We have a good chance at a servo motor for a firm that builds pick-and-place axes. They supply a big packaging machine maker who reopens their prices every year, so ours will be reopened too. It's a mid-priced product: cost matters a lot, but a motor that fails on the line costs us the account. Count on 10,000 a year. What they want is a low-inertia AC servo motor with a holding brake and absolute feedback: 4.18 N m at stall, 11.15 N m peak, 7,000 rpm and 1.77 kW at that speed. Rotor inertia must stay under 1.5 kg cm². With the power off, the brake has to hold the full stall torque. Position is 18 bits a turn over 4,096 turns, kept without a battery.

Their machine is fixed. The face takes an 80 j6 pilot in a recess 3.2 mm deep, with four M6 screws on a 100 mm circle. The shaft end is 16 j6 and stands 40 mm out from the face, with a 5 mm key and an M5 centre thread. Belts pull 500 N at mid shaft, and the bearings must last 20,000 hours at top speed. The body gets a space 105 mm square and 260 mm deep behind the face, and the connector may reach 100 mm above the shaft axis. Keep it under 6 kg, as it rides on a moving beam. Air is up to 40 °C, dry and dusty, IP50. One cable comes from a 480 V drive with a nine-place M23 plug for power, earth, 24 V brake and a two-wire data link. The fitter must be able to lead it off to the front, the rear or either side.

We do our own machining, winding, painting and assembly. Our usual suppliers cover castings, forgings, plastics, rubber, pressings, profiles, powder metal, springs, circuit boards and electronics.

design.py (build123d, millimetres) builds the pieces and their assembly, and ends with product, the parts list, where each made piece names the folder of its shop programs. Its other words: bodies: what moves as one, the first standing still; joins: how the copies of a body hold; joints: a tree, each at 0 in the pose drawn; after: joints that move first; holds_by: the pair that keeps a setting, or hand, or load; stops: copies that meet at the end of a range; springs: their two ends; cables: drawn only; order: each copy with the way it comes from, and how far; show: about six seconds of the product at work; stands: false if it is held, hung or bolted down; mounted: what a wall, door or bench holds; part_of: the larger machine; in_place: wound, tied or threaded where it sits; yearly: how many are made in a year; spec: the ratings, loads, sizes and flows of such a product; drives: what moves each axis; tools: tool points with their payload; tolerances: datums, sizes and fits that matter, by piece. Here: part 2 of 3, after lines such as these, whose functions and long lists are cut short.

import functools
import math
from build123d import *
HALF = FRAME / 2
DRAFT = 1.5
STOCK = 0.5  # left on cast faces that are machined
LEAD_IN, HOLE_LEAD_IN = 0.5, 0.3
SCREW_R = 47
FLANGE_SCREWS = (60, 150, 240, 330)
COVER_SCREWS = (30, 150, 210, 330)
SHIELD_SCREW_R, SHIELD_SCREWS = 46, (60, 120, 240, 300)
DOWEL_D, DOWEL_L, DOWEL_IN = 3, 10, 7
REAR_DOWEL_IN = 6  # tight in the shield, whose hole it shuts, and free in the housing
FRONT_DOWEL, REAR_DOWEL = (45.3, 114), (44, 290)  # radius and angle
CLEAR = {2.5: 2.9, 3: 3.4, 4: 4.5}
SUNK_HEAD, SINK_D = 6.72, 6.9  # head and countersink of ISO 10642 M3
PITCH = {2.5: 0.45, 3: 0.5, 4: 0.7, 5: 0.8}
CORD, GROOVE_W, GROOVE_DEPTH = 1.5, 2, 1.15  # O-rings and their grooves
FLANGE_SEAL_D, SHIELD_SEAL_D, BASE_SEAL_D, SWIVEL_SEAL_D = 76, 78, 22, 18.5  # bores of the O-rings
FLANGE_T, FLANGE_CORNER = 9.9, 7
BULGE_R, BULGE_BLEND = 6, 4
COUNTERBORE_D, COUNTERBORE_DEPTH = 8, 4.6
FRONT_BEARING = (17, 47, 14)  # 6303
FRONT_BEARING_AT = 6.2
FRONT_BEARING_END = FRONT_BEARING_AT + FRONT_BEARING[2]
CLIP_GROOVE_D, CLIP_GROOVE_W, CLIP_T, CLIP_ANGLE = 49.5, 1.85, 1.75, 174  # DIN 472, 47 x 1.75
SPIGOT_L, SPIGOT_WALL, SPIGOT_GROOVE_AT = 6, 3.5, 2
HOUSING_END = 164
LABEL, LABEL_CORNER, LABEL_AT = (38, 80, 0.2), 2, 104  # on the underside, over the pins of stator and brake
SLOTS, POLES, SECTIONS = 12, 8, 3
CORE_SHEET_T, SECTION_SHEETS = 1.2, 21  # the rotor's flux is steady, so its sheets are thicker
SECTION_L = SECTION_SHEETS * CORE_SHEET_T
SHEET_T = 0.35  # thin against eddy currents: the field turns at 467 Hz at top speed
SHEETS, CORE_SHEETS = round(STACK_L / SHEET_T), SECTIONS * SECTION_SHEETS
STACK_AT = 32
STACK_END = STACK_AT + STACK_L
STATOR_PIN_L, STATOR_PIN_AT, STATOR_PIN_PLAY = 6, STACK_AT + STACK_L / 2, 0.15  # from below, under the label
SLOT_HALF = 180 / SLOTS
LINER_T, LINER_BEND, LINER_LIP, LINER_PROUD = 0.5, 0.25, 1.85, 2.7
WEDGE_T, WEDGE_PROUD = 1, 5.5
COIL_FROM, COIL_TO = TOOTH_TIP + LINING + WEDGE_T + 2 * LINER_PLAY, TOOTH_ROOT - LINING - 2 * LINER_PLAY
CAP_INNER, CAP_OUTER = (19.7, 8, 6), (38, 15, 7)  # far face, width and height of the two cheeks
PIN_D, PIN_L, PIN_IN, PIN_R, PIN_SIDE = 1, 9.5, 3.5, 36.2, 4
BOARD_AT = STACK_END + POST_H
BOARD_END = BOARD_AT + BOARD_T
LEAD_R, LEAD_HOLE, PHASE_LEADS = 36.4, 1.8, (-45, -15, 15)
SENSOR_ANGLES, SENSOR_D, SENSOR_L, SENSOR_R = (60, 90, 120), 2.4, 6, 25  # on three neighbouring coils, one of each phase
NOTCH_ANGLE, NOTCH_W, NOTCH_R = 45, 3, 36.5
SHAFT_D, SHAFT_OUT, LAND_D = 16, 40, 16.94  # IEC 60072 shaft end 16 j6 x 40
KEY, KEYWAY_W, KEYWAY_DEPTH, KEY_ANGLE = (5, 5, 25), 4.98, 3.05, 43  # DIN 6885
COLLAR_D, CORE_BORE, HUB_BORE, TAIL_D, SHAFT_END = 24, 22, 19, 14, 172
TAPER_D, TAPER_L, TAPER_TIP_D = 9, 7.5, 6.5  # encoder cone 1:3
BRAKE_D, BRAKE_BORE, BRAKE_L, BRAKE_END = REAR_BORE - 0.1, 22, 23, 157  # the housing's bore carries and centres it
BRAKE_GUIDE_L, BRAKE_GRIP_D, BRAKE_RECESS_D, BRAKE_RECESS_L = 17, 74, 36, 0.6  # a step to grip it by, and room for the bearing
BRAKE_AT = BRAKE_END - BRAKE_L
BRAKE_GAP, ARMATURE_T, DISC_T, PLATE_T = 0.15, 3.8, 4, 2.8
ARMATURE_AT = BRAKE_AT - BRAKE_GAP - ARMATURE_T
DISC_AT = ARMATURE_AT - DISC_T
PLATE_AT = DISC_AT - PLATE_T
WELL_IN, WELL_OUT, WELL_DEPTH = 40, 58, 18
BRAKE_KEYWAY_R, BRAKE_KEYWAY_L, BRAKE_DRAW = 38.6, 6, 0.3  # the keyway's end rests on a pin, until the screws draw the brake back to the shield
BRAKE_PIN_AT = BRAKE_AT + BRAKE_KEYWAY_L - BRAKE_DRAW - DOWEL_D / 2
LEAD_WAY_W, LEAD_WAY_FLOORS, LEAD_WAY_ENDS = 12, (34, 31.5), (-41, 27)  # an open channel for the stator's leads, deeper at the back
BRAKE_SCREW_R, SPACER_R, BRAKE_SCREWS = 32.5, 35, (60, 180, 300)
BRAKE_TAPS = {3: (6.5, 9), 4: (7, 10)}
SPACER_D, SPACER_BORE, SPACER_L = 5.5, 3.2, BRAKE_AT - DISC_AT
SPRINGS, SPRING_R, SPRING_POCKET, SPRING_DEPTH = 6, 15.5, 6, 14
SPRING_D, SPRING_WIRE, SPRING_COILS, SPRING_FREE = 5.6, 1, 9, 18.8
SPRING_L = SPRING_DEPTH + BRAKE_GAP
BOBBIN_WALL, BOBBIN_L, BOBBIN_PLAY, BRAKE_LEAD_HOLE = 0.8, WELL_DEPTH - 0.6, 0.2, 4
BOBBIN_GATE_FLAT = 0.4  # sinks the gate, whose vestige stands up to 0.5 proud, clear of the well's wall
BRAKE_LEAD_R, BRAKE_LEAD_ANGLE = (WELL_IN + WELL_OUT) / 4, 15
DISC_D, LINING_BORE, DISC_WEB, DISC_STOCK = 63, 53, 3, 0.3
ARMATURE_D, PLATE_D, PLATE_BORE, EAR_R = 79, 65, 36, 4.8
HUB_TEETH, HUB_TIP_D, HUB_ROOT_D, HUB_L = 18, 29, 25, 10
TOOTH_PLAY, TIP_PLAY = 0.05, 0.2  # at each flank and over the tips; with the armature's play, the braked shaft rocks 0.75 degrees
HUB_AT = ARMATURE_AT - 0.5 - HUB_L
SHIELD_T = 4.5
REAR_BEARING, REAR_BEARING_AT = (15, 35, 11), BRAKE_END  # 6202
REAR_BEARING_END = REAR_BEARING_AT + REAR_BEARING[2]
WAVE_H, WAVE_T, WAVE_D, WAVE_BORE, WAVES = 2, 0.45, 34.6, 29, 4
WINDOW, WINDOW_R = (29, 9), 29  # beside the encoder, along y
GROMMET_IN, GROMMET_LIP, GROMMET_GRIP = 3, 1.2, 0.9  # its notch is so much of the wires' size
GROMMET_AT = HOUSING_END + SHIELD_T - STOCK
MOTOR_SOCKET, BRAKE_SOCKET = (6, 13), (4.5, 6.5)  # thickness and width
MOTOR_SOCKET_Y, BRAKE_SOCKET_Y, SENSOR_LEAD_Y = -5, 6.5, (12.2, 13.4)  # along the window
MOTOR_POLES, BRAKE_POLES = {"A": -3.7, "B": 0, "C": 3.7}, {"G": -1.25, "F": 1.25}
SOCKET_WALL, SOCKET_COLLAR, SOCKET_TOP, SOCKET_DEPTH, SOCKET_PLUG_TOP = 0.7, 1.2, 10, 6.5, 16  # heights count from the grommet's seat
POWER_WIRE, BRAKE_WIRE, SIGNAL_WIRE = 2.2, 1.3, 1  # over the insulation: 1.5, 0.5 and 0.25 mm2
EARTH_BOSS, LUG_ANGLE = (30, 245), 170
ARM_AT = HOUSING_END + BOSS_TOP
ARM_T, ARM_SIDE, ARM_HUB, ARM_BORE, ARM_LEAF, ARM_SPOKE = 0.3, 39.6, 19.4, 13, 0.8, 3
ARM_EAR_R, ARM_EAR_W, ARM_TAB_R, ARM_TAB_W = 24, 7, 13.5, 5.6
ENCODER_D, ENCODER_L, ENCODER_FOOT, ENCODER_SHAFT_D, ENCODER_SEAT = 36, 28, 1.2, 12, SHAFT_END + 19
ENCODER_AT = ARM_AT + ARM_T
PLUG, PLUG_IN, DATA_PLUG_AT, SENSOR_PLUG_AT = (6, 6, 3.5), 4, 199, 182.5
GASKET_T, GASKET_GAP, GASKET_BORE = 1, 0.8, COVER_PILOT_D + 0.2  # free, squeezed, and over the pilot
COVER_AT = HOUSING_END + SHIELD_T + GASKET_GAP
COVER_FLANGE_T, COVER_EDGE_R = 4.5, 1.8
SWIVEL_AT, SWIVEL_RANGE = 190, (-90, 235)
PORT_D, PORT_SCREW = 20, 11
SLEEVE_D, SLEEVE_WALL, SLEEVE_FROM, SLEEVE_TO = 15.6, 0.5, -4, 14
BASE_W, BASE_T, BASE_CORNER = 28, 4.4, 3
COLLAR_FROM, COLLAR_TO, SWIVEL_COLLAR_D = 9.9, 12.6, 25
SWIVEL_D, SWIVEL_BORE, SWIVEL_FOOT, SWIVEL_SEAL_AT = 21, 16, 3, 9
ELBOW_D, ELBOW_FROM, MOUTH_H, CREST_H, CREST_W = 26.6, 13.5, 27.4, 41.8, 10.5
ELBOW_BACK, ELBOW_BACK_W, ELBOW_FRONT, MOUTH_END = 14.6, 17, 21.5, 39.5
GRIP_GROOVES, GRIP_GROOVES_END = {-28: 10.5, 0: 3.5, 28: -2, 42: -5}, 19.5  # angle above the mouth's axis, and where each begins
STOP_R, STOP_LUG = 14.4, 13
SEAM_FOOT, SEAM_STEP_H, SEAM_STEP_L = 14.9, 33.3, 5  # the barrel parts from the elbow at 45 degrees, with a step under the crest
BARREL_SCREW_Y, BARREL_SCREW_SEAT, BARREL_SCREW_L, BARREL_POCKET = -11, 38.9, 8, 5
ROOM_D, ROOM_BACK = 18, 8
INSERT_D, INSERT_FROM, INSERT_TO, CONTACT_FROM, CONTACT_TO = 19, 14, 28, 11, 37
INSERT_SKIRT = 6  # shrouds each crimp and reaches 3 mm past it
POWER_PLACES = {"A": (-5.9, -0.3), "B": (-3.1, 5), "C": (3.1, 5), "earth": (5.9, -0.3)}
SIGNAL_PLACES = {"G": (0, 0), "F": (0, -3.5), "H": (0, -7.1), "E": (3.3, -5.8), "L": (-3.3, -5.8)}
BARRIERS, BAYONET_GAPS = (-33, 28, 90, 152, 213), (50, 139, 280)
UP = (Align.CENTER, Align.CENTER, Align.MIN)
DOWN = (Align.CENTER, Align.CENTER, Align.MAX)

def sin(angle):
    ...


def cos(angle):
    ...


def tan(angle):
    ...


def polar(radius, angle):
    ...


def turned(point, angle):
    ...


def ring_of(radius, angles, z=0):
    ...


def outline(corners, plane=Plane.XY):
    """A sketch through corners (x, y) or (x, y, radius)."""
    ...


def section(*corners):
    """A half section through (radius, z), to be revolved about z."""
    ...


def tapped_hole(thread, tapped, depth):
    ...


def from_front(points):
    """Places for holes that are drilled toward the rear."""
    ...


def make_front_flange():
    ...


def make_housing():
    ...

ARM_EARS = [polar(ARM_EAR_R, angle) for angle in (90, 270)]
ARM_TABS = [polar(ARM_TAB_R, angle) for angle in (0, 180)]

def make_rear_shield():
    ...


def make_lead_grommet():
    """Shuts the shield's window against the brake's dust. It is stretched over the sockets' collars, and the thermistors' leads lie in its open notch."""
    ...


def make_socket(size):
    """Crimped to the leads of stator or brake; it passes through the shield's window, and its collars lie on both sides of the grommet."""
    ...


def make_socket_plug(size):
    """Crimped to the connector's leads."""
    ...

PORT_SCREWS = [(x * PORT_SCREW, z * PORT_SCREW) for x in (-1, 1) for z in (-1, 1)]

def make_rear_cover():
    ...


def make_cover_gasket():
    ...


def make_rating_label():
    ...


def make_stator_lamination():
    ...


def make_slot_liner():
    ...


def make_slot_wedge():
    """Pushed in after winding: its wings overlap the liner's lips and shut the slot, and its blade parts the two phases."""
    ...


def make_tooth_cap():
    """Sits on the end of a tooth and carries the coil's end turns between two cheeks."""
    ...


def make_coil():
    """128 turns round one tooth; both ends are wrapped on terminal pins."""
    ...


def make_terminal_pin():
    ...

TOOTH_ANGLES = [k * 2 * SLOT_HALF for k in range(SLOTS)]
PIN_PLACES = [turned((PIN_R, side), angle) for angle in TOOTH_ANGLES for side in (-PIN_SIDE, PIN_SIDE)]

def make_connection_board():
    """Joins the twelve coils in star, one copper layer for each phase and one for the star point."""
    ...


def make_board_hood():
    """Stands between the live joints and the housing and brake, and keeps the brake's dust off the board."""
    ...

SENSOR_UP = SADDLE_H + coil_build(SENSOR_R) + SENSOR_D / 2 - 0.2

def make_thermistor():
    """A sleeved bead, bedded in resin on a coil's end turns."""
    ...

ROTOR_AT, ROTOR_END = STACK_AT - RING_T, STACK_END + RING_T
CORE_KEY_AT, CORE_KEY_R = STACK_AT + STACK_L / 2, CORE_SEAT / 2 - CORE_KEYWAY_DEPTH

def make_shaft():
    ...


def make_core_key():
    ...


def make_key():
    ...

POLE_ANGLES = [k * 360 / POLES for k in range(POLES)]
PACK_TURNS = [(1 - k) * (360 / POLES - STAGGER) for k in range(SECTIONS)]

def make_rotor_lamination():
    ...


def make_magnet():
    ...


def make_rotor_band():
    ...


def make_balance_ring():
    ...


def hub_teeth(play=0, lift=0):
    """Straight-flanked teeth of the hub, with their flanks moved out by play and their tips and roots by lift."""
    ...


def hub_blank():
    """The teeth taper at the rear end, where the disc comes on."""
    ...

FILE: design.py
def make_brake_hub():
    with BuildPart() as hub:
        add(hub_blank())
        Hole(HUB_BORE / 2)
        chamfer(hub.edges().filter_by(GeomType.CIRCLE), 0.3)
    return hub.part


def disc_moulding():
    step, tips = (DISC_T - DISC_WEB) / 2, HUB_ROOT_D / 2
    side = [(0, step + 0.7), (tips, step + 0.7), (tips + 0.7, step), (LINING_BORE / 2 - step, step), (LINING_BORE / 2 + DISC_STOCK, -DISC_STOCK), (DISC_D / 2 - 0.1, -DISC_STOCK)]
    with BuildPart(mode=Mode.PRIVATE) as moulding:
        revolve(section(*side, (DISC_D / 2, DISC_T / 2), *[(r, DISC_T - z) for r, z in reversed(side)]), Axis.Z)
        extrude(outline(hub_teeth(TOOTH_PLAY, TIP_PLAY)), DISC_T, dir=(0, 0, 1), mode=Mode.SUBTRACT)
    return moulding.part


def make_friction_disc():
    """Both linings are faced, as the disc's thickness sets the brake's gap."""
    with BuildPart() as disc:
        add(disc_moulding())
        Cylinder(DISC_D, DISC_T, align=UP, mode=Mode.INTERSECT)
    return disc.part


SPRING_PLACES = [polar(SPRING_R, k * 360 / SPRINGS) for k in range(SPRINGS)]
SPACER_PLACES = [polar(SPACER_R, angle) for angle in BRAKE_SCREWS]
BRAKE_KEYWAY_W = DOWEL_D + STATOR_PIN_PLAY


def lead_way(floor):
    radius, (start, end) = floor + LEAD_WAY_W / 2, LEAD_WAY_ENDS
    with BuildSketch(mode=Mode.PRIVATE) as way:
        SlotArc(Edge.make_circle(radius, start_angle=start, end_angle=end), LEAD_WAY_W)
    return way.sketch


def brake_keyway(width):
    with BuildSketch(mode=Mode.PRIVATE) as keyway:
        SlotCenterPoint((0, -HALF), (0, -BRAKE_KEYWAY_R), width)
    return keyway.sketch


def make_brake_body():
    bore, rim, grip, recess = BRAKE_BORE / 2, BRAKE_D / 2, BRAKE_GRIP_D / 2, BRAKE_RECESS_D / 2
    with BuildPart() as body:
        revolve(section((bore, 0), (rim - LEAD_IN, 0), (rim, LEAD_IN), (rim, BRAKE_GUIDE_L - LEAD_IN), (rim - LEAD_IN, BRAKE_GUIDE_L), (grip, BRAKE_GUIDE_L),
                        (grip, BRAKE_L - LEAD_IN), (grip - LEAD_IN, BRAKE_L), (recess, BRAKE_L), (recess - BRAKE_RECESS_L, BRAKE_L - BRAKE_RECESS_L),
                        (bore, BRAKE_L - BRAKE_RECESS_L)), Axis.Z)
        extrude(lead_way(LEAD_WAY_FLOORS[0]), BRAKE_L, dir=(0, 0, 1), mode=Mode.SUBTRACT)
        extrude(Plane.XY.offset(BRAKE_GUIDE_L) * lead_way(LEAD_WAY_FLOORS[1]), BRAKE_L, dir=(0, 0, 1), mode=Mode.SUBTRACT)
        extrude(brake_keyway(BRAKE_KEYWAY_W), BRAKE_KEYWAY_L, dir=(0, 0, 1), mode=Mode.SUBTRACT)
        extrude(brake_keyway(BRAKE_KEYWAY_W + 4 * HOLE_LEAD_IN), 3 * HOLE_LEAD_IN, dir=(0, 0, 1), taper=45, mode=Mode.SUBTRACT)
        revolve(section((WELL_IN / 2, 0), (WELL_OUT / 2, 0), (WELL_OUT / 2, WELL_DEPTH), (WELL_IN / 2, WELL_DEPTH)), Axis.Z, mode=Mode.SUBTRACT)
        with Locations(*SPRING_PLACES):
            Cylinder(SPRING_POCKET / 2, SPRING_DEPTH, align=UP, mode=Mode.SUBTRACT)
            Cone(SPRING_POCKET / 2 + HOLE_LEAD_IN, 0, SPRING_POCKET / 2 + HOLE_LEAD_IN, align=UP, mode=Mode.SUBTRACT)
        with PolarLocations(BRAKE_LEAD_R, 1, BRAKE_LEAD_ANGLE):
            Hole(BRAKE_LEAD_HOLE / 2)
        with Locations(*from_front(ring_of(SPACER_R, BRAKE_SCREWS))):
            add(tapped_hole(3, *BRAKE_TAPS[3]), mode=Mode.SUBTRACT)
        with Locations(*ring_of(BRAKE_SCREW_R, BRAKE_SCREWS, BRAKE_L)):
            add(tapped_hole(4, *BRAKE_TAPS[4]), mode=Mode.SUBTRACT)
    return body.part


BOBBIN_IN, BOBBIN_OUT = WELL_IN / 2 + BOBBIN_PLAY, WELL_OUT / 2 - BOBBIN_PLAY
BOBBIN_BARREL = BOBBIN_IN + BOBBIN_WALL + 0.2
BOBBIN_GATE_R = BOBBIN_OUT - BOBBIN_GATE_FLAT


def make_brake_bobbin():
    cheek, lean = BOBBIN_WALL, (BOBBIN_OUT - BOBBIN_BARREL) * tan(2)
    with BuildPart() as bobbin:
        revolve(section((BOBBIN_IN + 0.2, 0), (BOBBIN_OUT, 0), (BOBBIN_OUT, cheek), (BOBBIN_BARREL, cheek + lean, 0.4), (BOBBIN_BARREL, BOBBIN_L - cheek - lean, 0.4),
                        (BOBBIN_OUT, BOBBIN_L - cheek), (BOBBIN_OUT, BOBBIN_L), (BOBBIN_IN, BOBBIN_L)), Axis.Z)
        with Locations((0, BOBBIN_BARREL + 0.5, BOBBIN_L)):  # way for the leads
            Box(BRAKE_LEAD_HOLE, BOBBIN_OUT, 4 * cheek, align=(Align.CENTER, Align.MIN, Align.CENTER), mode=Mode.SUBTRACT)
        with BuildSketch():  # flat for the gate, drafted both ways from the parting
            end = BOBBIN_GATE_R - BOBBIN_OUT * tan(DRAFT)
            Polygon((BOBBIN_GATE_R, 0), (end, -BOBBIN_OUT), (WELL_OUT, 0), (end, BOBBIN_OUT), align=None)
        extrude(amount=BOBBIN_L, mode=Mode.SUBTRACT)
    return bobbin.part


def make_brake_coil():
    start = BOBBIN_WALL + 0.3
    with BuildPart() as coil:
        revolve(section((BOBBIN_BARREL, start, 0.4), (BOBBIN_OUT - 0.2, start), (BOBBIN_OUT - 0.2, BOBBIN_L - start), (BOBBIN_BARREL, BOBBIN_L - start, 0.4)), Axis.Z)
    return coil.part


def make_brake_spring():
    with BuildPart() as spring:
        Cylinder(SPRING_D / 2, SPRING_L, align=UP)
        Hole(SPRING_D / 2 - SPRING_WIRE)
    return spring.part


ARMATURE_BORE, ARMATURE_NOTCH = BRAKE_BORE + 1, SPACER_D + 0.2


def armature_outline():
    with BuildSketch(mode=Mode.PRIVATE) as disc:
        Circle(ARMATURE_D / 2)
        with Locations(*[Location((*polar(SPACER_R + 3, angle), 0), angle) for angle in (*BRAKE_SCREWS, 270)]):  # the fourth notch passes the housing's pin
            SlotCenterToCenter(6, ARMATURE_NOTCH, mode=Mode.SUBTRACT)
        add(lead_way(LEAD_WAY_FLOORS[0]), mode=Mode.SUBTRACT)
        fillet([v for v in disc.vertices() if abs(math.hypot(v.X, v.Y) - ARMATURE_D / 2) < 1e-4], 2)
    return disc.sketch


def make_armature():
    with BuildPart() as armature:
        extrude(armature_outline(), ARMATURE_T, dir=(0, 0, 1))
        Hole(ARMATURE_BORE / 2)
    return armature.part


def counterplate_outline():
    with BuildSketch(mode=Mode.PRIVATE) as plate:
        Circle(PLATE_D / 2)
        with Locations(*SPACER_PLACES):
            Circle(EAR_R)
        fillet([v for v in plate.vertices() if any(abs(math.dist((v.X, v.Y), spot) - EAR_R) < 1e-4 for spot in SPACER_PLACES)
                and abs(math.hypot(v.X, v.Y) - PLATE_D / 2) < 1e-4], 4)
    return plate.sketch


def make_counterplate():
    with BuildPart() as plate:
        extrude(counterplate_outline(), PLATE_T, dir=(0, 0, 1))
        Hole(PLATE_BORE / 2)
        with Locations(*from_front(ring_of(SPACER_R, BRAKE_SCREWS))):
            CounterSinkHole(CLEAR[3] / 2, SINK_D / 2, counter_sink_angle=90)
    return plate.part


def make_brake_spacer():
    with BuildPart() as spacer:
        Cylinder(SPACER_D / 2, SPACER_L, align=UP)
        chamfer(spacer.edges().sort_by(Axis.Z)[-1], 0.3)
        Hole(SPACER_BORE / 2)
    return spacer.part


# ======== Encoder

def arm_corners():
    """A square with two ears."""
    side, ear = ARM_SIDE / 2, ARM_EAR_W / 2
    half = [(side, side, 2), (ear, side, 0.8), (ear, ARM_EAR_R + ear, ear - 0.1)]
    half += [(-x, y, r) for x, y, r in reversed(half)]
    return half + [(-x, -y, r) for x, y, r in half]


def arm_windows():
    """Four windows between the spokes; a tab reaches into the two that have no ear."""
    leaf, hub, spoke, tab = ARM_SIDE / 2 - ARM_LEAF, ARM_HUB / 2, ARM_SPOKE / 2 / sin(45), ARM_TAB_W / 2
    plain = [(leaf, leaf - spoke, 0.6), (hub, hub - spoke, 1), (hub, spoke - hub, 1), (leaf, spoke - leaf, 0.6)]
    tongue = [(leaf, -tab, 0.8), (ARM_TAB_R - tab, -tab, tab - 0.1), (ARM_TAB_R - tab, tab, tab - 0.1), (leaf, tab, 0.8)]
    return [[(*turned((x, y), angle), r) for x, y, r in plain + (tongue if angle % 180 == 0 else [])] for angle in (0, 90, 180, 270)]


def make_torque_arm():
    """The encoder's stator coupling. Each side of the square is a pair of slender leaves, with an ear or a tab between them, and a cross ties the corners.
    The leaves of the tabs give along x and those of the ears along y, so 0.1 mm of run-out puts 6 N on the encoder; its torque pulls them lengthwise, where they are stiff."""
    with BuildPart() as arm:
        extrude(outline(arm_corners()), ARM_T, dir=(0, 0, 1))
        for window in arm_windows():
            extrude(outline(window), ARM_T, dir=(0, 0, 1), mode=Mode.SUBTRACT)
        Hole(ARM_BORE / 2)
        with Locations(*ARM_EARS):
            Hole(CLEAR[3] / 2)
        with Locations(*ARM_TABS):
            Hole(CLEAR[2.5] / 2)
    return arm.part


ENCODER_STEP = ENCODER_SEAT - ENCODER_AT
PLUG_FLOOR = ENCODER_D / 2 - PLUG_IN
PLUG_TOP = PLUG_FLOOR + PLUG[1]


def plug_outline(play=0):
    """A plug's section, with its keying rib."""
    w, t = PLUG[0] / 2 + play, PLUG[2] / 2 + play
    return [(-w, -t), (w, -t), (w, t), (1.8 + play, t), (1.8 + play, t + 0.6), (0.8 - play, t + 0.6), (0.8 - play, t), (-w, t)]


def make_encoder():
    with BuildPart() as encoder:
        r, bore = ENCODER_D / 2, ENCODER_SHAFT_D / 2 + 0.05
        revolve(section((bore, ENCODER_FOOT), (r, ENCODER_FOOT), (r, 6), (r - 0.4, 6), (r - 0.4, 6.6), (r, 6.6), (r, ENCODER_L, 1.5), (4.5, ENCODER_L),
                        (4.5, ENCODER_STEP + 0.05), (bore + 2, ENCODER_STEP + 0.05), (bore + 2, ENCODER_STEP - 3.05), (bore, ENCODER_STEP - 3.05)), Axis.Z)
        with Locations(*ARM_TABS):
            Cylinder(3, ENCODER_FOOT, align=UP)
            Cylinder(2.5 / 2, 6, align=UP, mode=Mode.SUBTRACT)
        for station in (DATA_PLUG_AT, SENSOR_PLUG_AT):  # sockets
            extrude(outline(plug_outline(0.05), Plane.XZ.offset(-PLUG_FLOOR).shift_origin((0, PLUG_FLOOR, station - ENCODER_AT))), PLUG_IN + 1, dir=(0, 1, 0), mode=Mode.SUBTRACT)
    return encoder.part


def make_encoder_shaft():
    mouth, r, cone = SHAFT_END - ENCODER_AT, ENCODER_SHAFT_D / 2, TAPER_L - 1
    tip = (TAPER_D - (TAPER_D - TAPER_TIP_D) * cone / TAPER_L) / 2
    with BuildPart() as shaft:
        revolve(section((2.15, mouth - cone), (tip, mouth - cone), (TAPER_D / 2, mouth), (TAPER_D / 2, 0), (r, 0), (r, ENCODER_STEP - 3),
                        (r + 2, ENCODER_STEP - 3), (r + 2, ENCODER_STEP), (2.15, ENCODER_STEP)), Axis.Z)
    return shaft.part


def make_encoder_plug():
    with BuildPart() as plug:
        extrude(outline(plug_outline(), Plane.XZ), PLUG[1], dir=(0, 1, 0))
    return plug.part


LUG_T, LUG_REACH, LUG_H = 0.8, 6.5, 10


def make_earth_lug():
    """A ring terminal whose crimp barrel stands up."""
    with BuildPart() as lug:
        with BuildSketch():
            Circle(4)
            Rectangle(LUG_REACH + 1.5, 3.4, align=(Align.MIN, Align.CENTER))
            Circle(4.3 / 2, mode=Mode.SUBTRACT)
        extrude(amount=LUG_T)
        with Locations((LUG_REACH + 1.2, 0)):
            Box(0.6, 2, LUG_H - 4, align=UP)
        with Locations((LUG_REACH, 0, LUG_H - 5)):
            Cylinder(1.8, 5, align=UP)
            Cylinder(1.15, 5, align=UP, mode=Mode.SUBTRACT)
    return lug.part


# ======== Connector: z is the swivel's axis, and the mouth looks along y

def stop_sector(middle, width, low, high, inner):
    with BuildPart(mode=Mode.PRIVATE) as stop:
        revolve(Rot(0, 0, middle - width / 2) * section((inner, low), (STOP_R, low), (STOP_R, high), (inner, high)), Axis.Z, width)
    return stop.part


def make_connector_base():
    collar, dead = SWIVEL_COLLAR_D / 2, 360 - SWIVEL_RANGE[1] + SWIVEL_RANGE[0]
    with BuildPart() as base:
        with BuildSketch():
            RectangleRounded(BASE_W, BASE_W, BASE_CORNER)
        extrude(amount=COLLAR_FROM)
        revolve(section((0, 0), (BASE_W, 0), (BASE_W, BASE_T), (17.5, BASE_T), (14.2, COLLAR_FROM), (0, COLLAR_FROM)), Axis.Z, mode=Mode.INTERSECT)
        with Locations(*[(x, y, BASE_T) for x, y in PORT_SCREWS]):
            Cylinder(3.05, COLLAR_FROM, align=UP, mode=Mode.SUBTRACT)
            Hole(3.2 / 2)
        revolve(section((0, -2), (PORT_D / 2 - 0.35, -2), (PORT_D / 2 - 0.05, -1.7), (PORT_D / 2 - 0.05, 1), (collar - 0.5, 1), (collar - 0.5, COLLAR_FROM),
                        (collar, COLLAR_FROM), (collar, COLLAR_TO), (0, COLLAR_TO)), Axis.Z)
        add(stop_sector(270 + SWIVEL_RANGE[0] - dead / 2, dead - STOP_LUG, COLLAR_FROM - 1, COLLAR_TO, collar - 1))
        # Seat of the swivel with its retaining groove, and the groove of the face seal
        seat = SWIVEL_D / 2 + 0.04
        revolve(section((0, -2), (SWIVEL_BORE / 2 + 0.5, -2), (SWIVEL_BORE / 2 + 0.5, SWIVEL_FOOT), (seat + 0.5, SWIVEL_FOOT), (seat + 0.5, SWIVEL_FOOT + 1.6),
                        (seat, SWIVEL_FOOT + 1.6), (seat, COLLAR_TO), (0, COLLAR_TO)), Axis.Z, mode=Mode.SUBTRACT)
        groove = BASE_SEAL_D / 2 - 0.2
        revolve(section((groove, 0), (groove + GROOVE_W, 0), (groove + GROOVE_W, GROOVE_DEPTH), (groove, GROOVE_DEPTH)), Axis.Z, mode=Mode.SUBTRACT)
    return base.part


MOUTH = Plane((0, 0, MOUTH_H), x_dir=(-1, 0, 0), z_dir=(0, 1, 0))


@functools.cache
def connector_shell():
    """Elbow and barrel as one."""
    r, spigot, floor = ELBOW_D / 2, SWIVEL_D / 2, SWIVEL_D / 2 + 0.04 - GROOVE_DEPTH
    seal = SWIVEL_SEAL_AT - GROOVE_W / 2
    with BuildPart(mode=Mode.PRIVATE) as shell:
        # Barrel, bayonet ring, M23 thread and plain nose
        revolve(MOUTH * section((0, -ELBOW_BACK), (r, -ELBOW_BACK), (r, ELBOW_FRONT - 0.4), (r - 0.4, ELBOW_FRONT), (11, ELBOW_FRONT), (11, 23), (12, 23), (12, 24.6),
                                (10.8, 24.6), (10.8, 25.5), (11.5, 25.9), (11.5, 34), (10.5, 34.6), (10.5, MOUTH_END), (0, MOUTH_END)), Axis((0, 0, MOUTH_H), (0, 1, 0)))
        with Locations(MOUTH.offset(25.5)), Locations(*[Location((*polar(10.7, angle), 0), (0, 0, angle)) for angle in BAYONET_GAPS]):
            Box(2, 3.4, 10, align=(Align.MIN, Align.CENTER, Align.MIN), mode=Mode.SUBTRACT)
        # Crest, falling a little toward the mouth
        crest = lambda y, top: outline([(-10, MOUTH_H + 8), (10, MOUTH_H + 8), (CREST_W / 2 + 1.2, top - 2.6, 3), (CREST_W / 2, top, 0.8),
                                        (-CREST_W / 2, top, 0.8), (-CREST_W / 2 - 1.2, top - 2.6, 3)], Plane.XZ.offset(-y))
        loft([crest(-ELBOW_BACK, CREST_H), crest(ELBOW_FRONT - 0.6, CREST_H - 0.8)], ruled=True)
        for side in (-1, 1):  # finger recesses and grooves
            with BuildSketch(Plane.YZ.offset(side * (r - 1.1))):
                with Locations((10.5, MOUTH_H)):
                    RectangleRounded(7, 10, 2.5)
            extrude(amount=side * 2, mode=Mode.SUBTRACT)
            for angle, start in GRIP_GROOVES.items():
                with Locations(Location((side * r * cos(angle), start, MOUTH_H + r * sin(angle)), (-90, 0, 0))):
                    Cylinder(0.35, GRIP_GROOVES_END - start, align=UP, mode=Mode.SUBTRACT)
        # The back is flat in the middle and falls away to each side
        for side in (-1, 1):
            extrude(outline([(side * ELBOW_BACK_W / 2, -ELBOW_BACK), (side * (r - 0.8), 3.4 - ELBOW_BACK, 6), (side * (r + 0.4), 9 - ELBOW_BACK),
                             (side * (r + 2), 9 - ELBOW_BACK), (side * (r + 2), -ELBOW_BACK)]), CREST_H, dir=(0, 0, 1), mode=Mode.SUBTRACT)
        # Neck, and the spigot with its seal groove and bead
        revolve(section((0, SWIVEL_FOOT), (spigot, SWIVEL_FOOT), (spigot + 0.4, SWIVEL_FOOT + 1), (spigot + 0.4, SWIVEL_FOOT + 1.55), (spigot, SWIVEL_FOOT + 1.55), (spigot, seal),
                        (floor, seal), (floor, seal + GROOVE_W), (spigot, seal + GROOVE_W), (spigot, COLLAR_TO + 0.05), (11.8, COLLAR_TO + 0.05), (11.8, ELBOW_FROM),
                        (r - 0.2, ELBOW_FROM), (r - 0.2, MOUTH_H), (0, MOUTH_H)), Axis.Z)
        add(stop_sector(270, STOP_LUG, COLLAR_FROM + 0.8, ELBOW_FROM + 2, SWIVEL_COLLAR_D / 2 + 0.2))
        # Room for the leads and seat of the insert
        with Locations((0, 0, SWIVEL_FOOT)):
            Cylinder(SWIVEL_BORE / 2, MOUTH_H - SWIVEL_FOOT, align=UP, mode=Mode.SUBTRACT)
        revolve(MOUTH * section((0, -ROOM_BACK), (ROOM_D / 2, -ROOM_BACK), (ROOM_D / 2, INSERT_FROM), (INSERT_D / 2, INSERT_FROM), (INSERT_D / 2, MOUTH_END - 0.4),
                                (INSERT_D / 2 + 0.4, MOUTH_END), (0, MOUTH_END)), Axis((0, 0, MOUTH_H), (0, 1, 0)), mode=Mode.SUBTRACT)
    return shell.part


def barrel_side():
    """All that lies above the seam. The barrel is open right through, so that the crimped contacts go straight into the insert from behind."""
    step = SEAM_FOOT + ELBOW_FROM - SEAM_STEP_H
    seam = [(MOUTH_END + 1, ELBOW_FROM), (SEAM_FOOT, ELBOW_FROM), (step, SEAM_STEP_H), (step - SEAM_STEP_L, SEAM_STEP_H), (step - SEAM_STEP_L - 10, SEAM_STEP_H + 10)]
    with BuildPart(mode=Mode.PRIVATE) as side:
        extrude(outline([*seam, (MOUTH_END + 1, SEAM_STEP_H + 10)], Plane.YZ), ELBOW_D, both=True)
        with Locations(MOUTH.offset(1 - ROOM_BACK)):
            Cylinder(ROOM_D / 2, ELBOW_BACK, align=DOWN, mode=Mode.SUBTRACT)
    return side.part


def make_connector_elbow():
    with BuildPart() as elbow:
        add(connector_shell())
        add(barrel_side(), mode=Mode.SUBTRACT)
        with Locations((0, BARREL_SCREW_Y, BARREL_SCREW_SEAT)):
            Hole(2.5 / 2, BARREL_SCREW_L + 1.5)
    return elbow.part


def make_connector_barrel():
    with BuildPart() as barrel:
        add(connector_shell())
        add(barrel_side(), mode=Mode.INTERSECT)
        with Locations((0, BARREL_SCREW_Y, CREST_H)):
            CounterBoreHole(CLEAR[2.5] / 2, BARREL_POCKET / 2, CREST_H - BARREL_SCREW_SEAT)
    return barrel.part


def make_connector_insert():
    with BuildPart() as insert:
        Cylinder(INSERT_D / 2, INSERT_TO - INSERT_FROM, align=UP)
        Cylinder(ROOM_D / 2 - 0.1, INSERT_SKIRT, align=DOWN)
        with BuildSketch(Plane.XY.offset(INSERT_TO - INSERT_FROM)):  # barriers between the power contacts
            Circle(2.4)
            for angle in BARRIERS:
                with PolarLocations(0, 1, angle):
                    Rectangle(INSERT_D / 2 - 0.3, 0.7, align=(Align.MIN, Align.CENTER))
            Circle(1.7, mode=Mode.SUBTRACT)
            Rectangle(3.4, 3, align=(Align.CENTER, Align.MAX), mode=Mode.SUBTRACT)
        extrude(amount=2)
        for angle in BARRIERS:  # keys for the plug
            key = section((INSERT_D / 2 - 0.9, 0), (INSERT_D / 2, 0), (INSERT_D / 2, MOUTH_END - INSERT_FROM - 1), (INSERT_D / 2 - 0.9, MOUTH_END - INSERT_FROM - 2))
            revolve(Rot(0, 0, angle - 13) * key, Axis.Z, 26)
        with Locations(*POWER_PLACES.values()):
            Hole(3.2 / 2)
        with Locations(*SIGNAL_PLACES.values()):
            Hole(1.8 / 2)
    return insert.part


def make_contact(pin, barrel):
    shoulder, length = INSERT_TO - CONTACT_FROM, CONTACT_TO - CONTACT_FROM
    with BuildPart() as contact:
        revolve(section((0, 0), (barrel / 2, 0), (barrel / 2, shoulder), (pin / 2, shoulder), (pin / 2, length, pin * 0.4), (0, length)), Axis.Z)
    return contact.part


def make_lead_sleeve():
    """Holds the leads together in the swivel and keeps them off its edges."""
    with BuildPart() as sleeve:
        Cylinder(SLEEVE_D / 2, SLEEVE_TO - SLEEVE_FROM, align=UP)
        Hole(SLEEVE_D / 2 - SLEEVE_WALL)
    return sleeve.part


# ======== Standard parts

SEAL_T, SEAL_SUNK = 1, 0.4
# Shoulder of the inner ring, that of the outer ring, and the balls' diameter
FRONT_RACES, REAR_RACES = (25.3, 37, 8.7), (21.4, 29, 6)


def make_bearing_inner_ring(size, races):
    (bore, outside, width), (shoulder, recess, ball) = size, races
    with BuildPart() as ring:
        Cylinder(shoulder / 2, width, align=UP)
        Hole(bore / 2)
        chamfer(ring.edges().filter_by(GeomType.CIRCLE).group_by(SortBy.RADIUS)[0], 0.6)
        with Locations((0, 0, width / 2)):
            Torus((shoulder + recess) / 4, ball / 2 + 0.02, mode=Mode.SUBTRACT)
    return ring.part


def make_bearing_outer_ring(size, races):
    (bore, outside, width), (shoulder, recess, ball) = size, races
    with BuildPart() as ring:
        revolve(section((recess / 2, 0), (outside / 2, 0, 0.8), (outside / 2, width, 0.8), (recess / 2, width)), Axis.Z)
        with Locations((0, 0, width / 2)):
            Torus((shoulder + recess) / 4, ball / 2)
    return ring.part


def make_bearing_seal(races):
    with BuildPart() as seal:
        Cylinder(races[1] / 2, SEAL_T, align=UP)
        Hole(races[0] / 2 + 0.04)
    return seal.part


def make_circlip():
    r, gap, eye = CLIP_GROOVE_D / 2, 11, 20
    with BuildPart() as clip:
        with BuildSketch():
            Circle(r)
            with Locations((1, 0)):
                Circle(r - 3.4, mode=Mode.SUBTRACT)
            with Locations(*ring_of(r - 3.6, (-eye, eye))):
                Circle(3.1)
                Circle(1.25, mode=Mode.SUBTRACT)
            Polygon((0, 0), polar(2 * r, -gap), polar(2 * r, gap), align=None, mode=Mode.SUBTRACT)
        extrude(amount=CLIP_T)
    return clip.part


def make_wave_spring():
    rise = WAVE_H + 0.3 - WAVE_T
    with BuildPart() as spring:
        rims = [Edge.make_spline([Vector(*polar(d / 2, a), rise * (1 - cos(WAVES * a)) / 2) for a in range(0, 360, 15)], periodic=True) for d in (WAVE_BORE, WAVE_D)]
        add(Solid.extrude(Face.make_surface_from_curves(*rims), (0, 0, WAVE_T)))
    return spring.part


def make_o_ring(bore):
    with BuildPart() as ring:
        Torus((bore + CORD) / 2, CORD / 2)
    return ring.part


def make_dowel(length):
    with BuildPart() as dowel:
        Cylinder(DOWEL_D / 2, length, align=UP)
        chamfer(dowel.edges().filter_by(GeomType.CIRCLE), 0.3)
    return dowel.part


WASHER_D, WASHER_BORE, WASHER_T = 9, 4.3, 0.5


def make_spring_washer():
    with BuildPart() as washer:
        Cylinder(WASHER_D / 2, WASHER_T, align=UP)
        Hole(WASHER_BORE / 2)
    return washer.part

def make_screw(d, length, head, key, socket):
    """head: (radius, z) from the shank to the top; key: across the socket's flats."""
    tip = d * 0.12
    with BuildPart() as screw:
        revolve(section((0, -length), (d / 2 - tip, -length), (d / 2, tip - length), *head, (0, head[-1][1])), Axis.Z)
        with BuildSketch(Plane.XY.offset(head[-1][1])):
            RegularPolygon(key / 2, 6, major_radius=False)
        extrude(amount=-socket, mode=Mode.SUBTRACT)
    return screw.part


def make_cap_screw(d, length):
    r, key = {2.5: (2.25, 2), 3: (2.75, 2.5), 4: (3.5, 3)}[d]
    return make_screw(d, length, [(d / 2, 0), (r, 0), (r, 0.9 * d), (r - 0.1 * d, d)], key, 0.55 * d)


def make_pan_screw(d, length):
    r, high = {2.5: (2.5, 2.1), 3: (2.8, 2.4), 4: (4, 3.1)}[d]
    return make_screw(d, length, [(d / 2, 0), (r, 0), (r, 0.45 * high), (0.58 * r, high)], 0.6 * d, 0.55 * high)


def make_countersunk_screw(length):
    return make_screw(3, length, [(1.5, 1.5 - SUNK_HEAD / 2), (SUNK_HEAD / 2, 0)], 2, 1.3)


# ======== Places

AXIS_H = polar(SCREW_R, FLANGE_SCREWS[0])[1] + BULGE_R
MOTOR = Plane((0, 0, AXIS_H), x_dir=(-1, 0, 0), z_dir=(0, 1, 0)).location
CONNECTOR = Pos(0, SWIVEL_AT, AXIS_H + HALF)
CONTACTS = CONNECTOR * MOUTH.location
REVERSED = Rot(180, 0, 0)


def at(station, spot=(0, 0), angle=0):
    """A place on the motor: so far behind the mounting face, off the axis by spot, and turned about the axis."""
    return MOTOR * Pos(*spot[:2], station) * Rot(0, 0, angle)


def point(x, y, station):
    return [-x, station, AXIS_H + y]


# ======== Leads

PASSAGE_R = 35.6  # in the brake's channel
PLUG_END = GROMMET_AT + SOCKET_PLUG_TOP
SOCKET_FOOT = GROMMET_AT - GROMMET_IN - SOCKET_COLLAR
POLE_PLACES = {name: (WINDOW_R, middle + y) for middle, poles in ((MOTOR_SOCKET_Y, MOTOR_POLES), (BRAKE_SOCKET_Y, BRAKE_POLES)) for name, y in poles.items()}
# The connector's leads go the long way round the encoder. That slack takes the swivel's twist, and lets the cover stand 45 mm off or aside while they are plugged.
# Radius of each lead's lane, and the station at which it sets out
LANES = {"A": (31, 197), "B": (28.5, 199.4), "G": (26.2, 203.8), "F": (26.2, 205.3), "C": (23.8, 201.8), "earth": (21.2, 195.5)}
DATA_LOOPS = {"H": (24.7, 30), "E": (25.9, 31.6)}  # radius on the way out, and on the way back
RISES = {"A": 0, "B": -4, "C": -4, "earth": 0, "G": -1.7, "F": 1.7, "H": 4, "E": 4}  # so far behind the swivel's axis


def lead(d, colour, corners):
    """A wire through corners (x, y, station), bent to 3.2 diameters. Above the swivel it turns with the elbow."""
    spots, way = [Vector(point(*corner)) for corner in corners], []
    headings = [(b - a).normalized() for a, b in zip(spots, spots[1:])]
    for spot, before, after in zip(spots[1:], headings, headings[1:]):
        half = before.get_angle(after) / 2
        run, bulge = 3.2 * d * tan(half), 3.2 * d * (1 / cos(half) - 1)
        middle = [(spot + (after - before).normalized() * bulge, (before + after).normalized())] if half > 20 else []
        way += [(spot - before * run, before), *middle, (spot + after * run, after)] if half > 0.5 else [(spot, after)]
    way = [(spots[0], headings[0]), *way, (spots[-1], headings[-1])]
    return {"d": d, "finish": colour + " plastic",
            "through": [["elbow" if spot.Z > AXIS_H + HALF + ELBOW_FROM else "frame", list(spot), list(heading)] for spot, heading in way]}


def to_contact(name, radius):
    """From its lane up through the swivel and into a contact's crimp."""
    (x, up), rise = {**POWER_PLACES, **SIGNAL_PLACES}[name], SWIVEL_AT + RISES[name]
    return [(x, radius - 0.5, rise), (x, HALF + MOUTH_H + up, rise), (x, HALF + MOUTH_H + up, SWIVEL_AT + CONTACT_FROM)]


def round_encoder(name, angles):
    """Along its lane: level past the earth screw, then over to the station at which it rises."""
    (radius, station), rise = LANES[name], SWIVEL_AT + RISES[name]
    share = lambda angle: min(max((200 - angle) / 70, 0), 1)
    return [(*polar(radius, angle), station + (rise - station) * share(angle)) for angle in angles] + to_contact(name, radius)


def plug_lead(d, colour, name):
    return lead(d, colour, [(*POLE_PLACES[name], PLUG_END), (*POLE_PLACES[name], LANES[name][1]), *round_encoder(name, range(305, 120, -35))])


def earth_lead():
    """It doubles back under the encoder, so that it has as much slack as the live leads."""
    barrel, start = [a + b for a, b in zip(polar(*EARTH_BOSS), polar(LUG_REACH, LUG_ANGLE))], ARM_AT + LUG_H - 3
    loop = [(*barrel, start), (*barrel, start + 10.4), (*polar(33, 260), start + 9.5), *ring_of(33, (288, 326), start + 2.5)]
    return lead(POWER_WIRE, "#9acd32", [*loop, *round_encoder("earth", range(303, 100, -33))])


def data_lead(colour, name, side):
    (out, back), start, rise = DATA_LOOPS[name], (1.2 * side, PLUG_TOP, DATA_PLUG_AT + 0.6 * side), SWIVEL_AT + RISES[name]
    return lead(SIGNAL_WIRE, colour, [start, (start[0], out, start[2]), *ring_of(out, (60, 30), start[2]), (*polar(back, 30), rise), (*polar(back, 60), rise), *to_contact(name, back)])


def past_brake(start, end, radius):
    """Along the brake's channel, from the angle start to that of the place end, and in to that place in the shield's window."""
    angle, bend = math.degrees(math.atan2(end[1], end[0])), BRAKE_AT + BRAKE_GUIDE_L
    return [(*polar(radius, start + (angle - start) * k / 2), PLATE_AT + 1.5 + 10.5 * k) for k in range(3)] + [(*polar(radius, angle), bend + 3.4), (*end, SOCKET_FOOT - 3)]


def phase_lead(colour, angle, name):
    pad, pole = polar(LEAD_R, angle), POLE_PLACES[name]
    return lead(POWER_WIRE, colour, [(*pad, BOARD_END), (*pad, PLATE_AT + 1.5), *past_brake(angle, pole, PASSAGE_R)[1:], (*pole, SOCKET_FOOT)])


def brake_lead(colour, name, side):
    hole, pole = turned((BRAKE_LEAD_R, 0.8 * side), BRAKE_LEAD_ANGLE), POLE_PLACES[name]
    return lead(BRAKE_WIRE, colour, [(*hole, BRAKE_AT + WELL_DEPTH - BOBBIN_WALL - 0.3), (*hole, BRAKE_END), (*pole, SOCKET_FOOT - 2.2), (*pole, SOCKET_FOOT)])


def bead_end(angle, side, past=0):
    """Where a lead leaves the thermistor at that angle, or so far past there."""
    return (*turned((SENSOR_R, side * (SENSOR_L / 2 + past)), angle), STACK_END + SENSOR_UP)


def sensor_link(first, second):
    return lead(SIGNAL_WIRE, "white", [bead_end(first, 1), bead_end(first, 1, SENSOR_R * tan(SLOT_HALF) - SENSOR_L / 2), bead_end(second, -1)])


def sensor_lead(side):
    """From one end of the three thermistors, through board and hood, past the brake and through the grommet to the encoder."""
    notch, window, level = turned((NOTCH_R + 0.5, 0.6 * side), NOTCH_ANGLE), (WINDOW_R, SENSOR_LEAD_Y[side > 0]), BOARD_AT - 1.3
    way_back = [bead_end(SENSOR_ANGLES[-1], 1), bead_end(SENSOR_ANGLES[-1], 1, 3.5), *ring_of(COIL_TO - 1.5, (134, 110, 85), level + 0.3),
                *ring_of(SENSOR_R + 4.5, (62, NOTCH_ANGLE + 1), level), (*notch, level)]
    start = way_back if side > 0 else [bead_end(SENSOR_ANGLES[0], -1), bead_end(SENSOR_ANGLES[0], -1, 4.3), (*notch, STACK_END + SENSOR_UP)]
    plug, radius = (-1.2 * side, PLUG_TOP + 4.5 + 0.7 * side, SENSOR_PLUG_AT), NOTCH_R + 1 + 0.7 * side
    return lead(SIGNAL_WIRE, "white", [*start, (*notch, PLATE_AT + 1.3 + 0.6 * side), (*polar(radius, LEAD_WAY_ENDS[1] + 3), ARMATURE_AT - 1),
                                       *past_brake(0, window, radius)[3:], (*window, SENSOR_PLUG_AT), (*polar(plug[1] + 2, 58), SENSOR_PLUG_AT), plug, (plug[0], PLUG_TOP, SENSOR_PLUG_AT)])


if __name__ == "__main__":
    stator_lamination, rotor_lamination, magnet = make_stator_lamination(), make_rotor_lamination(), make_magnet()
    liner, cap, pin, ring = make_slot_liner(), make_tooth_cap(), make_terminal_pin(), make_balance_ring()
    spring, spacer, plug, dowel = make_brake_spring(), make_brake_spacer(), make_encoder_plug(), make_dowel(DOWEL_L)
    front_seal, rear_seal = make_bearing_seal(FRONT_RACES), make_bearing_seal(REAR_RACES)
    power_contact, signal_contact = make_contact(2, 3.2), make_contact(1, 1.8)
    wedge, thermistor, core_key = make_slot_wedge(), make_thermistor(), make_core_key()
    section_turn, sunk = [KEY_ANGLE + turn for turn in PACK_TURNS], (SINK_D - SUNK_HEAD) / 2
    seal_middle = SPIGOT_GROOVE_AT + GROOVE_W / 2
    assembly = Compound(children=[
        at(0) * make_front_flange(),  # Front flange-1
        at(FLANGE_T) * make_housing(),  # Housing-1
        at(HOUSING_END) * make_rear_shield(),  # Rear shield-1
        at(GROMMET_AT, (WINDOW_R, 0)) * make_lead_grommet(),  # Lead grommet-1
        at(GROMMET_AT, (WINDOW_R, MOTOR_SOCKET_Y)) * make_socket(MOTOR_SOCKET),  # Motor socket-1
        at(GROMMET_AT, (WINDOW_R, MOTOR_SOCKET_Y)) * make_socket_plug(MOTOR_SOCKET),  # Motor plug-1
        at(GROMMET_AT, (WINDOW_R, BRAKE_SOCKET_Y)) * make_socket(BRAKE_SOCKET),  # Brake socket-1
        at(GROMMET_AT, (WINDOW_R, BRAKE_SOCKET_Y)) * make_socket_plug(BRAKE_SOCKET),  # Brake plug-1
        at(COVER_AT - (GASKET_GAP + GASKET_T) / 2) * make_cover_gasket(),  # Cover gasket-1
        at(COVER_AT) * make_rear_cover(),  # Rear cover-1
        at(LABEL_AT, (0, -HALF)) * Rot(90, 0, 0) * make_rating_label(),  # Rating label-1
        *[at(COUNTERBORE_DEPTH, spot) * REVERSED * make_cap_screw(4, 16) for spot in ring_of(SCREW_R, FLANGE_SCREWS)],  # Flange screw
        *[at(HOUSING_END + SHIELD_T - sunk, spot) * make_countersunk_screw(12) for spot in ring_of(SHIELD_SCREW_R, SHIELD_SCREWS)],  # Shield screw
        *[at(COVER_AT + COVER_FLANGE_T, spot) * make_cap_screw(4, 20) for spot in ring_of(SCREW_R, COVER_SCREWS)],  # Cover screw
        at(FLANGE_T + DOWEL_IN - DOWEL_L, polar(*FRONT_DOWEL)) * dowel,  # Dowel-1
        at(HOUSING_END - REAR_DOWEL_IN, polar(*REAR_DOWEL)) * dowel,  # Dowel-2
        at(STATOR_PIN_AT, (0, -HALF)) * Rot(-90, 0, 0) * make_dowel(STATOR_PIN_L),  # Stator pin-1
        at(BRAKE_PIN_AT, (0, -HALF)) * Rot(-90, 0, 0) * make_dowel(STATOR_PIN_L),  # Brake pin-1
        at(FLANGE_T + seal_middle) * make_o_ring(FLANGE_SEAL_D),  # Flange seal-1
        at(HOUSING_END - seal_middle) * make_o_ring(SHIELD_SEAL_D),  # Shield seal-1
        *[at(STACK_AT + k * SHEET_T) * stator_lamination for k in range(SHEETS)],  # Stator lamination
        *[at(STACK_AT - LINER_PROUD, angle=angle + SLOT_HALF) * liner for angle in TOOTH_ANGLES],  # Slot liner
        *[at(STACK_AT - WEDGE_PROUD, angle=angle + SLOT_HALF) * wedge for angle in TOOTH_ANGLES],  # Slot wedge
        *[at(STACK_AT, angle=angle) * REVERSED * cap for angle in TOOTH_ANGLES],  # Tooth cap
        *[at(STACK_END, angle=angle) * cap for angle in TOOTH_ANGLES],  # Tooth cap
        *[at(STACK_END + CAP_OUTER[2] - PIN_IN, spot) * pin for spot in PIN_PLACES],  # Terminal pin
        *[at(STACK_AT, angle=angle) * make_coil() for angle in TOOTH_ANGLES],  # Motor coil
        *[at(STACK_AT, angle=angle) * thermistor for angle in SENSOR_ANGLES],  # Thermistor
        at(BOARD_AT) * make_connection_board(),  # Connection board-1
        at(BOARD_END) * make_board_hood(),  # Board hood-1
        at(0, angle=KEY_ANGLE) * make_shaft(),  # Shaft-1
        at(-SHAFT_OUT, angle=KEY_ANGLE) * Pos(0, SHAFT_D / 2 - KEYWAY_DEPTH) * make_key(),  # Key-1
        *[at(CORE_KEY_AT, angle=KEY_ANGLE + side) * Pos(0, CORE_KEY_R) * core_key for side in (0, 180)],  # Core key
        *[at(station) * ring for station in (ROTOR_AT, STACK_END)],  # Balance ring
        *[at(STACK_AT + k * CORE_SHEET_T, angle=section_turn[k // SECTION_SHEETS]) * rotor_lamination for k in range(CORE_SHEETS)],  # Rotor lamination
        *[at(STACK_AT + k * SECTION_L + 0.1, angle=section_turn[k] + angle) * magnet for k in range(SECTIONS) for angle in POLE_ANGLES],  # Magnet
        at(STACK_AT) * make_rotor_band(),  # Rotor band-1
        at(FRONT_BEARING_AT) * make_bearing_inner_ring(FRONT_BEARING, FRONT_RACES),  # Front bearing inner ring-1
        at(FRONT_BEARING_AT) * make_bearing_outer_ring(FRONT_BEARING, FRONT_RACES),  # Front bearing outer ring-1
        *[at(station) * front_seal for station in (FRONT_BEARING_AT + SEAL_SUNK, FRONT_BEARING_END - SEAL_SUNK - SEAL_T)],  # Front bearing seal
        at(FRONT_BEARING_AT - CLIP_T, angle=CLIP_ANGLE) * make_circlip(),  # Circlip-1
        at(REAR_BEARING_AT) * make_bearing_inner_ring(REAR_BEARING, REAR_RACES),  # Rear bearing inner ring-1
        at(REAR_BEARING_AT) * make_bearing_outer_ring(REAR_BEARING, REAR_RACES),  # Rear bearing outer ring-1
        *[at(station) * rear_seal for station in (REAR_BEARING_AT + SEAL_SUNK, REAR_BEARING_END - SEAL_SUNK - SEAL_T)],  # Rear bearing seal
        at(REAR_BEARING_END - 0.15) * make_wave_spring(),  # Wave spring-1
        at(HUB_AT) * make_brake_hub(),  # Brake hub-1
        at(DISC_AT) * make_friction_disc(),  # Friction disc-1
        at(BRAKE_AT) * make_brake_body(),  # Brake body-1
        at(BRAKE_AT + WELL_DEPTH - BOBBIN_L, angle=BRAKE_LEAD_ANGLE - 90) * make_brake_bobbin(),  # Brake bobbin-1
        at(BRAKE_AT + WELL_DEPTH - BOBBIN_L) * make_brake_coil(),  # Brake coil-1
        *[at(BRAKE_AT - BRAKE_GAP, spot) * spring for spot in SPRING_PLACES],  # Brake spring
        at(ARMATURE_AT) * make_armature(),  # Armature-1
        at(PLATE_AT) * make_counterplate(),  # Counterplate-1
        *[at(DISC_AT, spot) * spacer for spot in SPACER_PLACES],  # Brake spacer
        *[at(PLATE_AT + sunk, spot) * REVERSED * make_countersunk_screw(16) for spot in SPACER_PLACES],  # Counterplate screw
        *[at(HOUSING_END + SHIELD_T - STOCK, spot) * make_cap_screw(4, 16) for spot in ring_of(BRAKE_SCREW_R, BRAKE_SCREWS)],  # Brake screw
        at(ARM_AT) * make_torque_arm(),  # Torque arm-1
        at(ENCODER_AT) * make_encoder(),  # Encoder-1
        at(ENCODER_AT) * make_encoder_shaft(),  # Encoder shaft-1
        at(ENCODER_SEAT) * make_cap_screw(4, 35),  # Encoder screw-1
        *[at(ARM_AT, spot) * REVERSED * make_pan_screw(2.5, 5) for spot in ARM_TABS],  # Tab screw
        *[at(ENCODER_AT, spot) * make_pan_screw(3, 6) for spot in ARM_EARS],  # Ear screw
        *[at(station, (0, PLUG_FLOOR)) * plug for station in (DATA_PLUG_AT, SENSOR_PLUG_AT)],  # Encoder plug
        at(ARM_AT, polar(*EARTH_BOSS), LUG_ANGLE) * make_earth_lug(),  # Earth lug-1
        at(ARM_AT + LUG_T, polar(*EARTH_BOSS)) * make_spring_washer(),  # Earth washer-1
        at(ARM_AT + LUG_T + WASHER_T, polar(*EARTH_BOSS)) * make_pan_screw(4, 8),  # Earth screw-1
        CONNECTOR * Pos(0, 0, SLEEVE_FROM) * make_lead_sleeve(),  # Lead sleeve-1
        CONNECTOR * make_connector_base(),  # Connector base-1
        CONNECTOR * make_connector_elbow(),  # Connector elbow-1
        CONNECTOR * make_connector_barrel(),  # Connector barrel-1
        CONNECTOR * Pos(0, BARREL_SCREW_Y, BARREL_SCREW_SEAT) * make_cap_screw(2.5, BARREL_SCREW_L),  # Barrel screw-1
        CONTACTS * Pos(0, 0, INSERT_FROM) * make_connector_insert(),  # Connector insert-1
        *[CONTACTS * Pos(*spot, CONTACT_FROM) * power_contact for spot in POWER_PLACES.values()],  # Power contact
        *[CONTACTS * Pos(*SIGNAL_PLACES[name], CONTACT_FROM) * signal_contact for name in "EFGH"],  # Signal contact
        CONNECTOR * Pos(0, 0, GROOVE_DEPTH / 2) * make_o_ring(BASE_SEAL_D),  # Base seal-1
        CONNECTOR * Pos(0, 0, SWIVEL_SEAL_AT) * make_o_ring(SWIVEL_SEAL_D),  # Swivel seal-1
        *[CONNECTOR * Pos(*spot, BASE_T) * make_cap_screw(3, 10) for spot in PORT_SCREWS],  # Connector screw
    ])


def copies(name, count, first=1):
    return [f"{name}-{k}" for k in range(first, first + count)]


def made(name, material, finish):
    return {name: {"folder": name.lower().replace(" ", "_"), "material": material, "finish": finish}}


def bought(name, what, finish, material=None, grams=None, **more):
    return {name: {"bought": what, "finish": finish, **({"material": material, "grams": grams} if material else {}), **more}}


def put(names, way, travel):
    return {"put": [names] if isinstance(names, str) else names, "from": way, "travel": travel}


def outward(angle):
    return [-cos(angle), 0, sin(angle)]


FRONT, REAR, ABOVE, BELOW = [0, -1, 0], [0, 1, 0], [0, 0, 1], [0, 0, -1]
PAINT, BLACK_STEEL, SHELL = "#2e2f33 paint", "blackened steel", "#242428 paint"
PHASE_COLOURS = ("brown", "black", "blue")
MOTOR_BEARING = "ball bearing %s, clearance C3, FKM seals, polyurea grease for 150 C"  # the tight seat and the hot shaft take up part of the clearance
FRONT_6303, REAR_6202 = MOTOR_BEARING % "6303-2RS 17x47x14", MOTOR_BEARING % "6202-2RS 15x35x11"
ENCODER = "absolute multi-turn encoder 36 mm, 18 bit x 4096 turns, two-wire link 7 to 12 V, taper shaft"
RECEPTACLE = "M23 right-angle swivel receptacle, nine places, 630 V 30 A"
MOTOR_COUPLER, BRAKE_COUPLER = "keyed latching three-pole crimp %s, 600 V 15 A, 150 C", "keyed latching two-pole crimp %s, 3 A, 150 C"
STATOR_SHEETS, ROTOR_SHEETS = copies("Stator lamination", SHEETS), copies("Rotor lamination", CORE_SHEETS)
PACKS = [ROTOR_SHEETS[k * SECTION_SHEETS:(k + 1) * SECTION_SHEETS] for k in range(SECTIONS)]
WEDGES, THERMISTORS, CORE_KEYS = copies("Slot wedge", SLOTS), copies("Thermistor", len(SENSOR_ANGLES)), copies("Core key", 2)
LINERS, COILS, PINS = copies("Slot liner", SLOTS), copies("Motor coil", SLOTS), copies("Terminal pin", 2 * SLOTS)
FRONT_CAPS, REAR_CAPS = copies("Tooth cap", SLOTS), copies("Tooth cap", SLOTS, SLOTS + 1)
MAGNETS, BRAKE_SPRINGS = copies("Magnet", SECTIONS * POLES), copies("Brake spring", SPRINGS)
CRIMP_CONTACTS = copies("Power contact", 4) + copies("Signal contact", 4)

product = {
    "name": "Low-inertia AC servo motor, 100 mm frame, 1.77 kW, with brake and multi-turn encoder",
    "yearly": 10000,
    "pieces": {
        **made("Front flange", "aluminium A380", "aluminium"),  # bare where it is machined; its rim and back are painted black
        **made("Housing", "aluminium 6063-T6", PAINT),
        **made("Rear shield", "aluminium A380", PAINT),
        **made("Rear cover", "aluminium A380", PAINT),
        **made("Cover gasket", "rubber FKM", "black rubber"),
        **made("Lead grommet", "silicone", "#a8402c rubber"),
        **made("Rating label", "PET", "#c8cacc plastic"),
        **made("Stator lamination", "electrical steel M270-35A", "steel"),  # a coat insulates each sheet from the next
        **made("Slot liner", "PPSU", "#e0c58c plastic"),
        **made("Slot wedge", "PPSU", "#c98f3c plastic"),
        **made("Board hood", "PBT-GF30 V0", "black plastic"),
        **made("Tooth cap", "PBT-GF30 V0", "black plastic"),
        **made("Connection board", "FR4", "green"),
        **made("Shaft", "steel C45", "steel"),
        **made("Rotor lamination", "steel DC01", "steel"),
        **made("Balance ring", "aluminium 6061-T6", "aluminium"),
        **made("Brake hub", "sintered steel", "steel"),
        **made("Friction disc", "bakelite", "#4a3c30 plastic"),
        **made("Brake body", "free-cutting steel 11SMnPb30", "zinc steel"),
        **made("Brake bobbin", "PBT-GF30 V0", "#e8e2d0 plastic"),
        **made("Brake spring", "spring steel", "steel"),
        **made("Armature", "steel DC01", "zinc steel"),
        **made("Counterplate", "steel DC01", "zinc steel"),
        **made("Brake spacer", "free-cutting steel 11SMnPb30", "zinc steel"),
        **made("Torque arm", "stainless spring steel 301", "stainless steel"),
        **bought("Motor coil", "enamelled copper wire 0.475 class H, motor winding of 128 turns, 480 V 2.4 A", "copper", "copper", 39),
        **bought("Brake coil", "enamelled copper wire 0.28, brake winding of 1100 turns, 24 V 0.5 A", "copper", "copper", 95),
        **bought("Terminal pin", "tinned terminal pin 1 x 9.5", "tin", "brass", 0.07),
        **bought("Thermistor", "PTC thermistor in sleeve, 150 C, one bead of a DIN 44082 triplet", "#d8d0b0 plastic", "glass fibre", 0.1),
        **bought("Magnet", "sintered NdFeB magnet N38UH, loaf 11.4 x 3.7 x 25", "nickel", "neodymium", 7.3),
        **bought("Rotor band", "glass-fibre banding tape with epoxy, 0.3 thick", "#c9b36a plastic", "glass fibre", 5),
        **bought("Key", "parallel key DIN 6885 B 5x5x25", "steel", "steel", 4.9),
        **bought("Core key", "round-ended key 3x3x72 of DIN 6880 key steel", "steel", "steel", 5),
        **bought("Front bearing inner ring", FRONT_6303, "steel", "steel", 25),
        **bought("Front bearing outer ring", FRONT_6303, BLACK_STEEL, "steel", 87),
        **bought("Front bearing seal", FRONT_6303, "black rubber", "steel", 1.5),
        **bought("Rear bearing inner ring", REAR_6202, "steel", "steel", 12),
        **bought("Rear bearing outer ring", REAR_6202, "steel", "steel", 31),
        **bought("Rear bearing seal", REAR_6202, "black rubber", "steel", 1),
        **bought("Circlip", "internal circlip DIN 472 47x1.75", BLACK_STEEL, "spring steel", 7, flexible=True),
        **bought("Wave spring", "bearing preload wave spring for a 35 bore, 90 N at 2.0", "steel", "spring steel", 1, flexible=True),
        **bought("Encoder", ENCODER, "aluminium", "aluminium", 75,
                 threads=[{"male": False, "d": 2.5, "pitch": PITCH[2.5], "from": [x, y, 0], "to": [x, y, 6]} for x, y in ARM_TABS]),
        **bought("Encoder shaft", ENCODER, "steel", "steel", 17),
        **bought("Encoder plug", "keyed two-pole crimp plug, 2 A", "white plastic", "PA6", 0.2),
        **bought("Motor socket", MOTOR_COUPLER % "socket", "white plastic", "PA6", 2),
        **bought("Motor plug", MOTOR_COUPLER % "plug", "white plastic", "PA6", 1.8),
        **bought("Brake socket", BRAKE_COUPLER % "socket", "white plastic", "PA6", 0.6),
        **bought("Brake plug", BRAKE_COUPLER % "plug", "white plastic", "PA6", 0.5),
        **bought("Earth lug", "ring terminal M4 for 1.5 mm2, bent 90", "tin", "copper", 0.7),
        **bought("Connector base", RECEPTACLE, SHELL, "zinc", 27),
        **bought("Connector elbow", RECEPTACLE, SHELL, "zinc", 43,
                 threads=[{"male": False, "d": 2.5, "pitch": PITCH[2.5], "from": [0, BARREL_SCREW_Y, MOUTH_H + ROOM_D / 2], "to": [0, BARREL_SCREW_Y, BARREL_SCREW_SEAT - BARREL_SCREW_L - 1.5]}]),
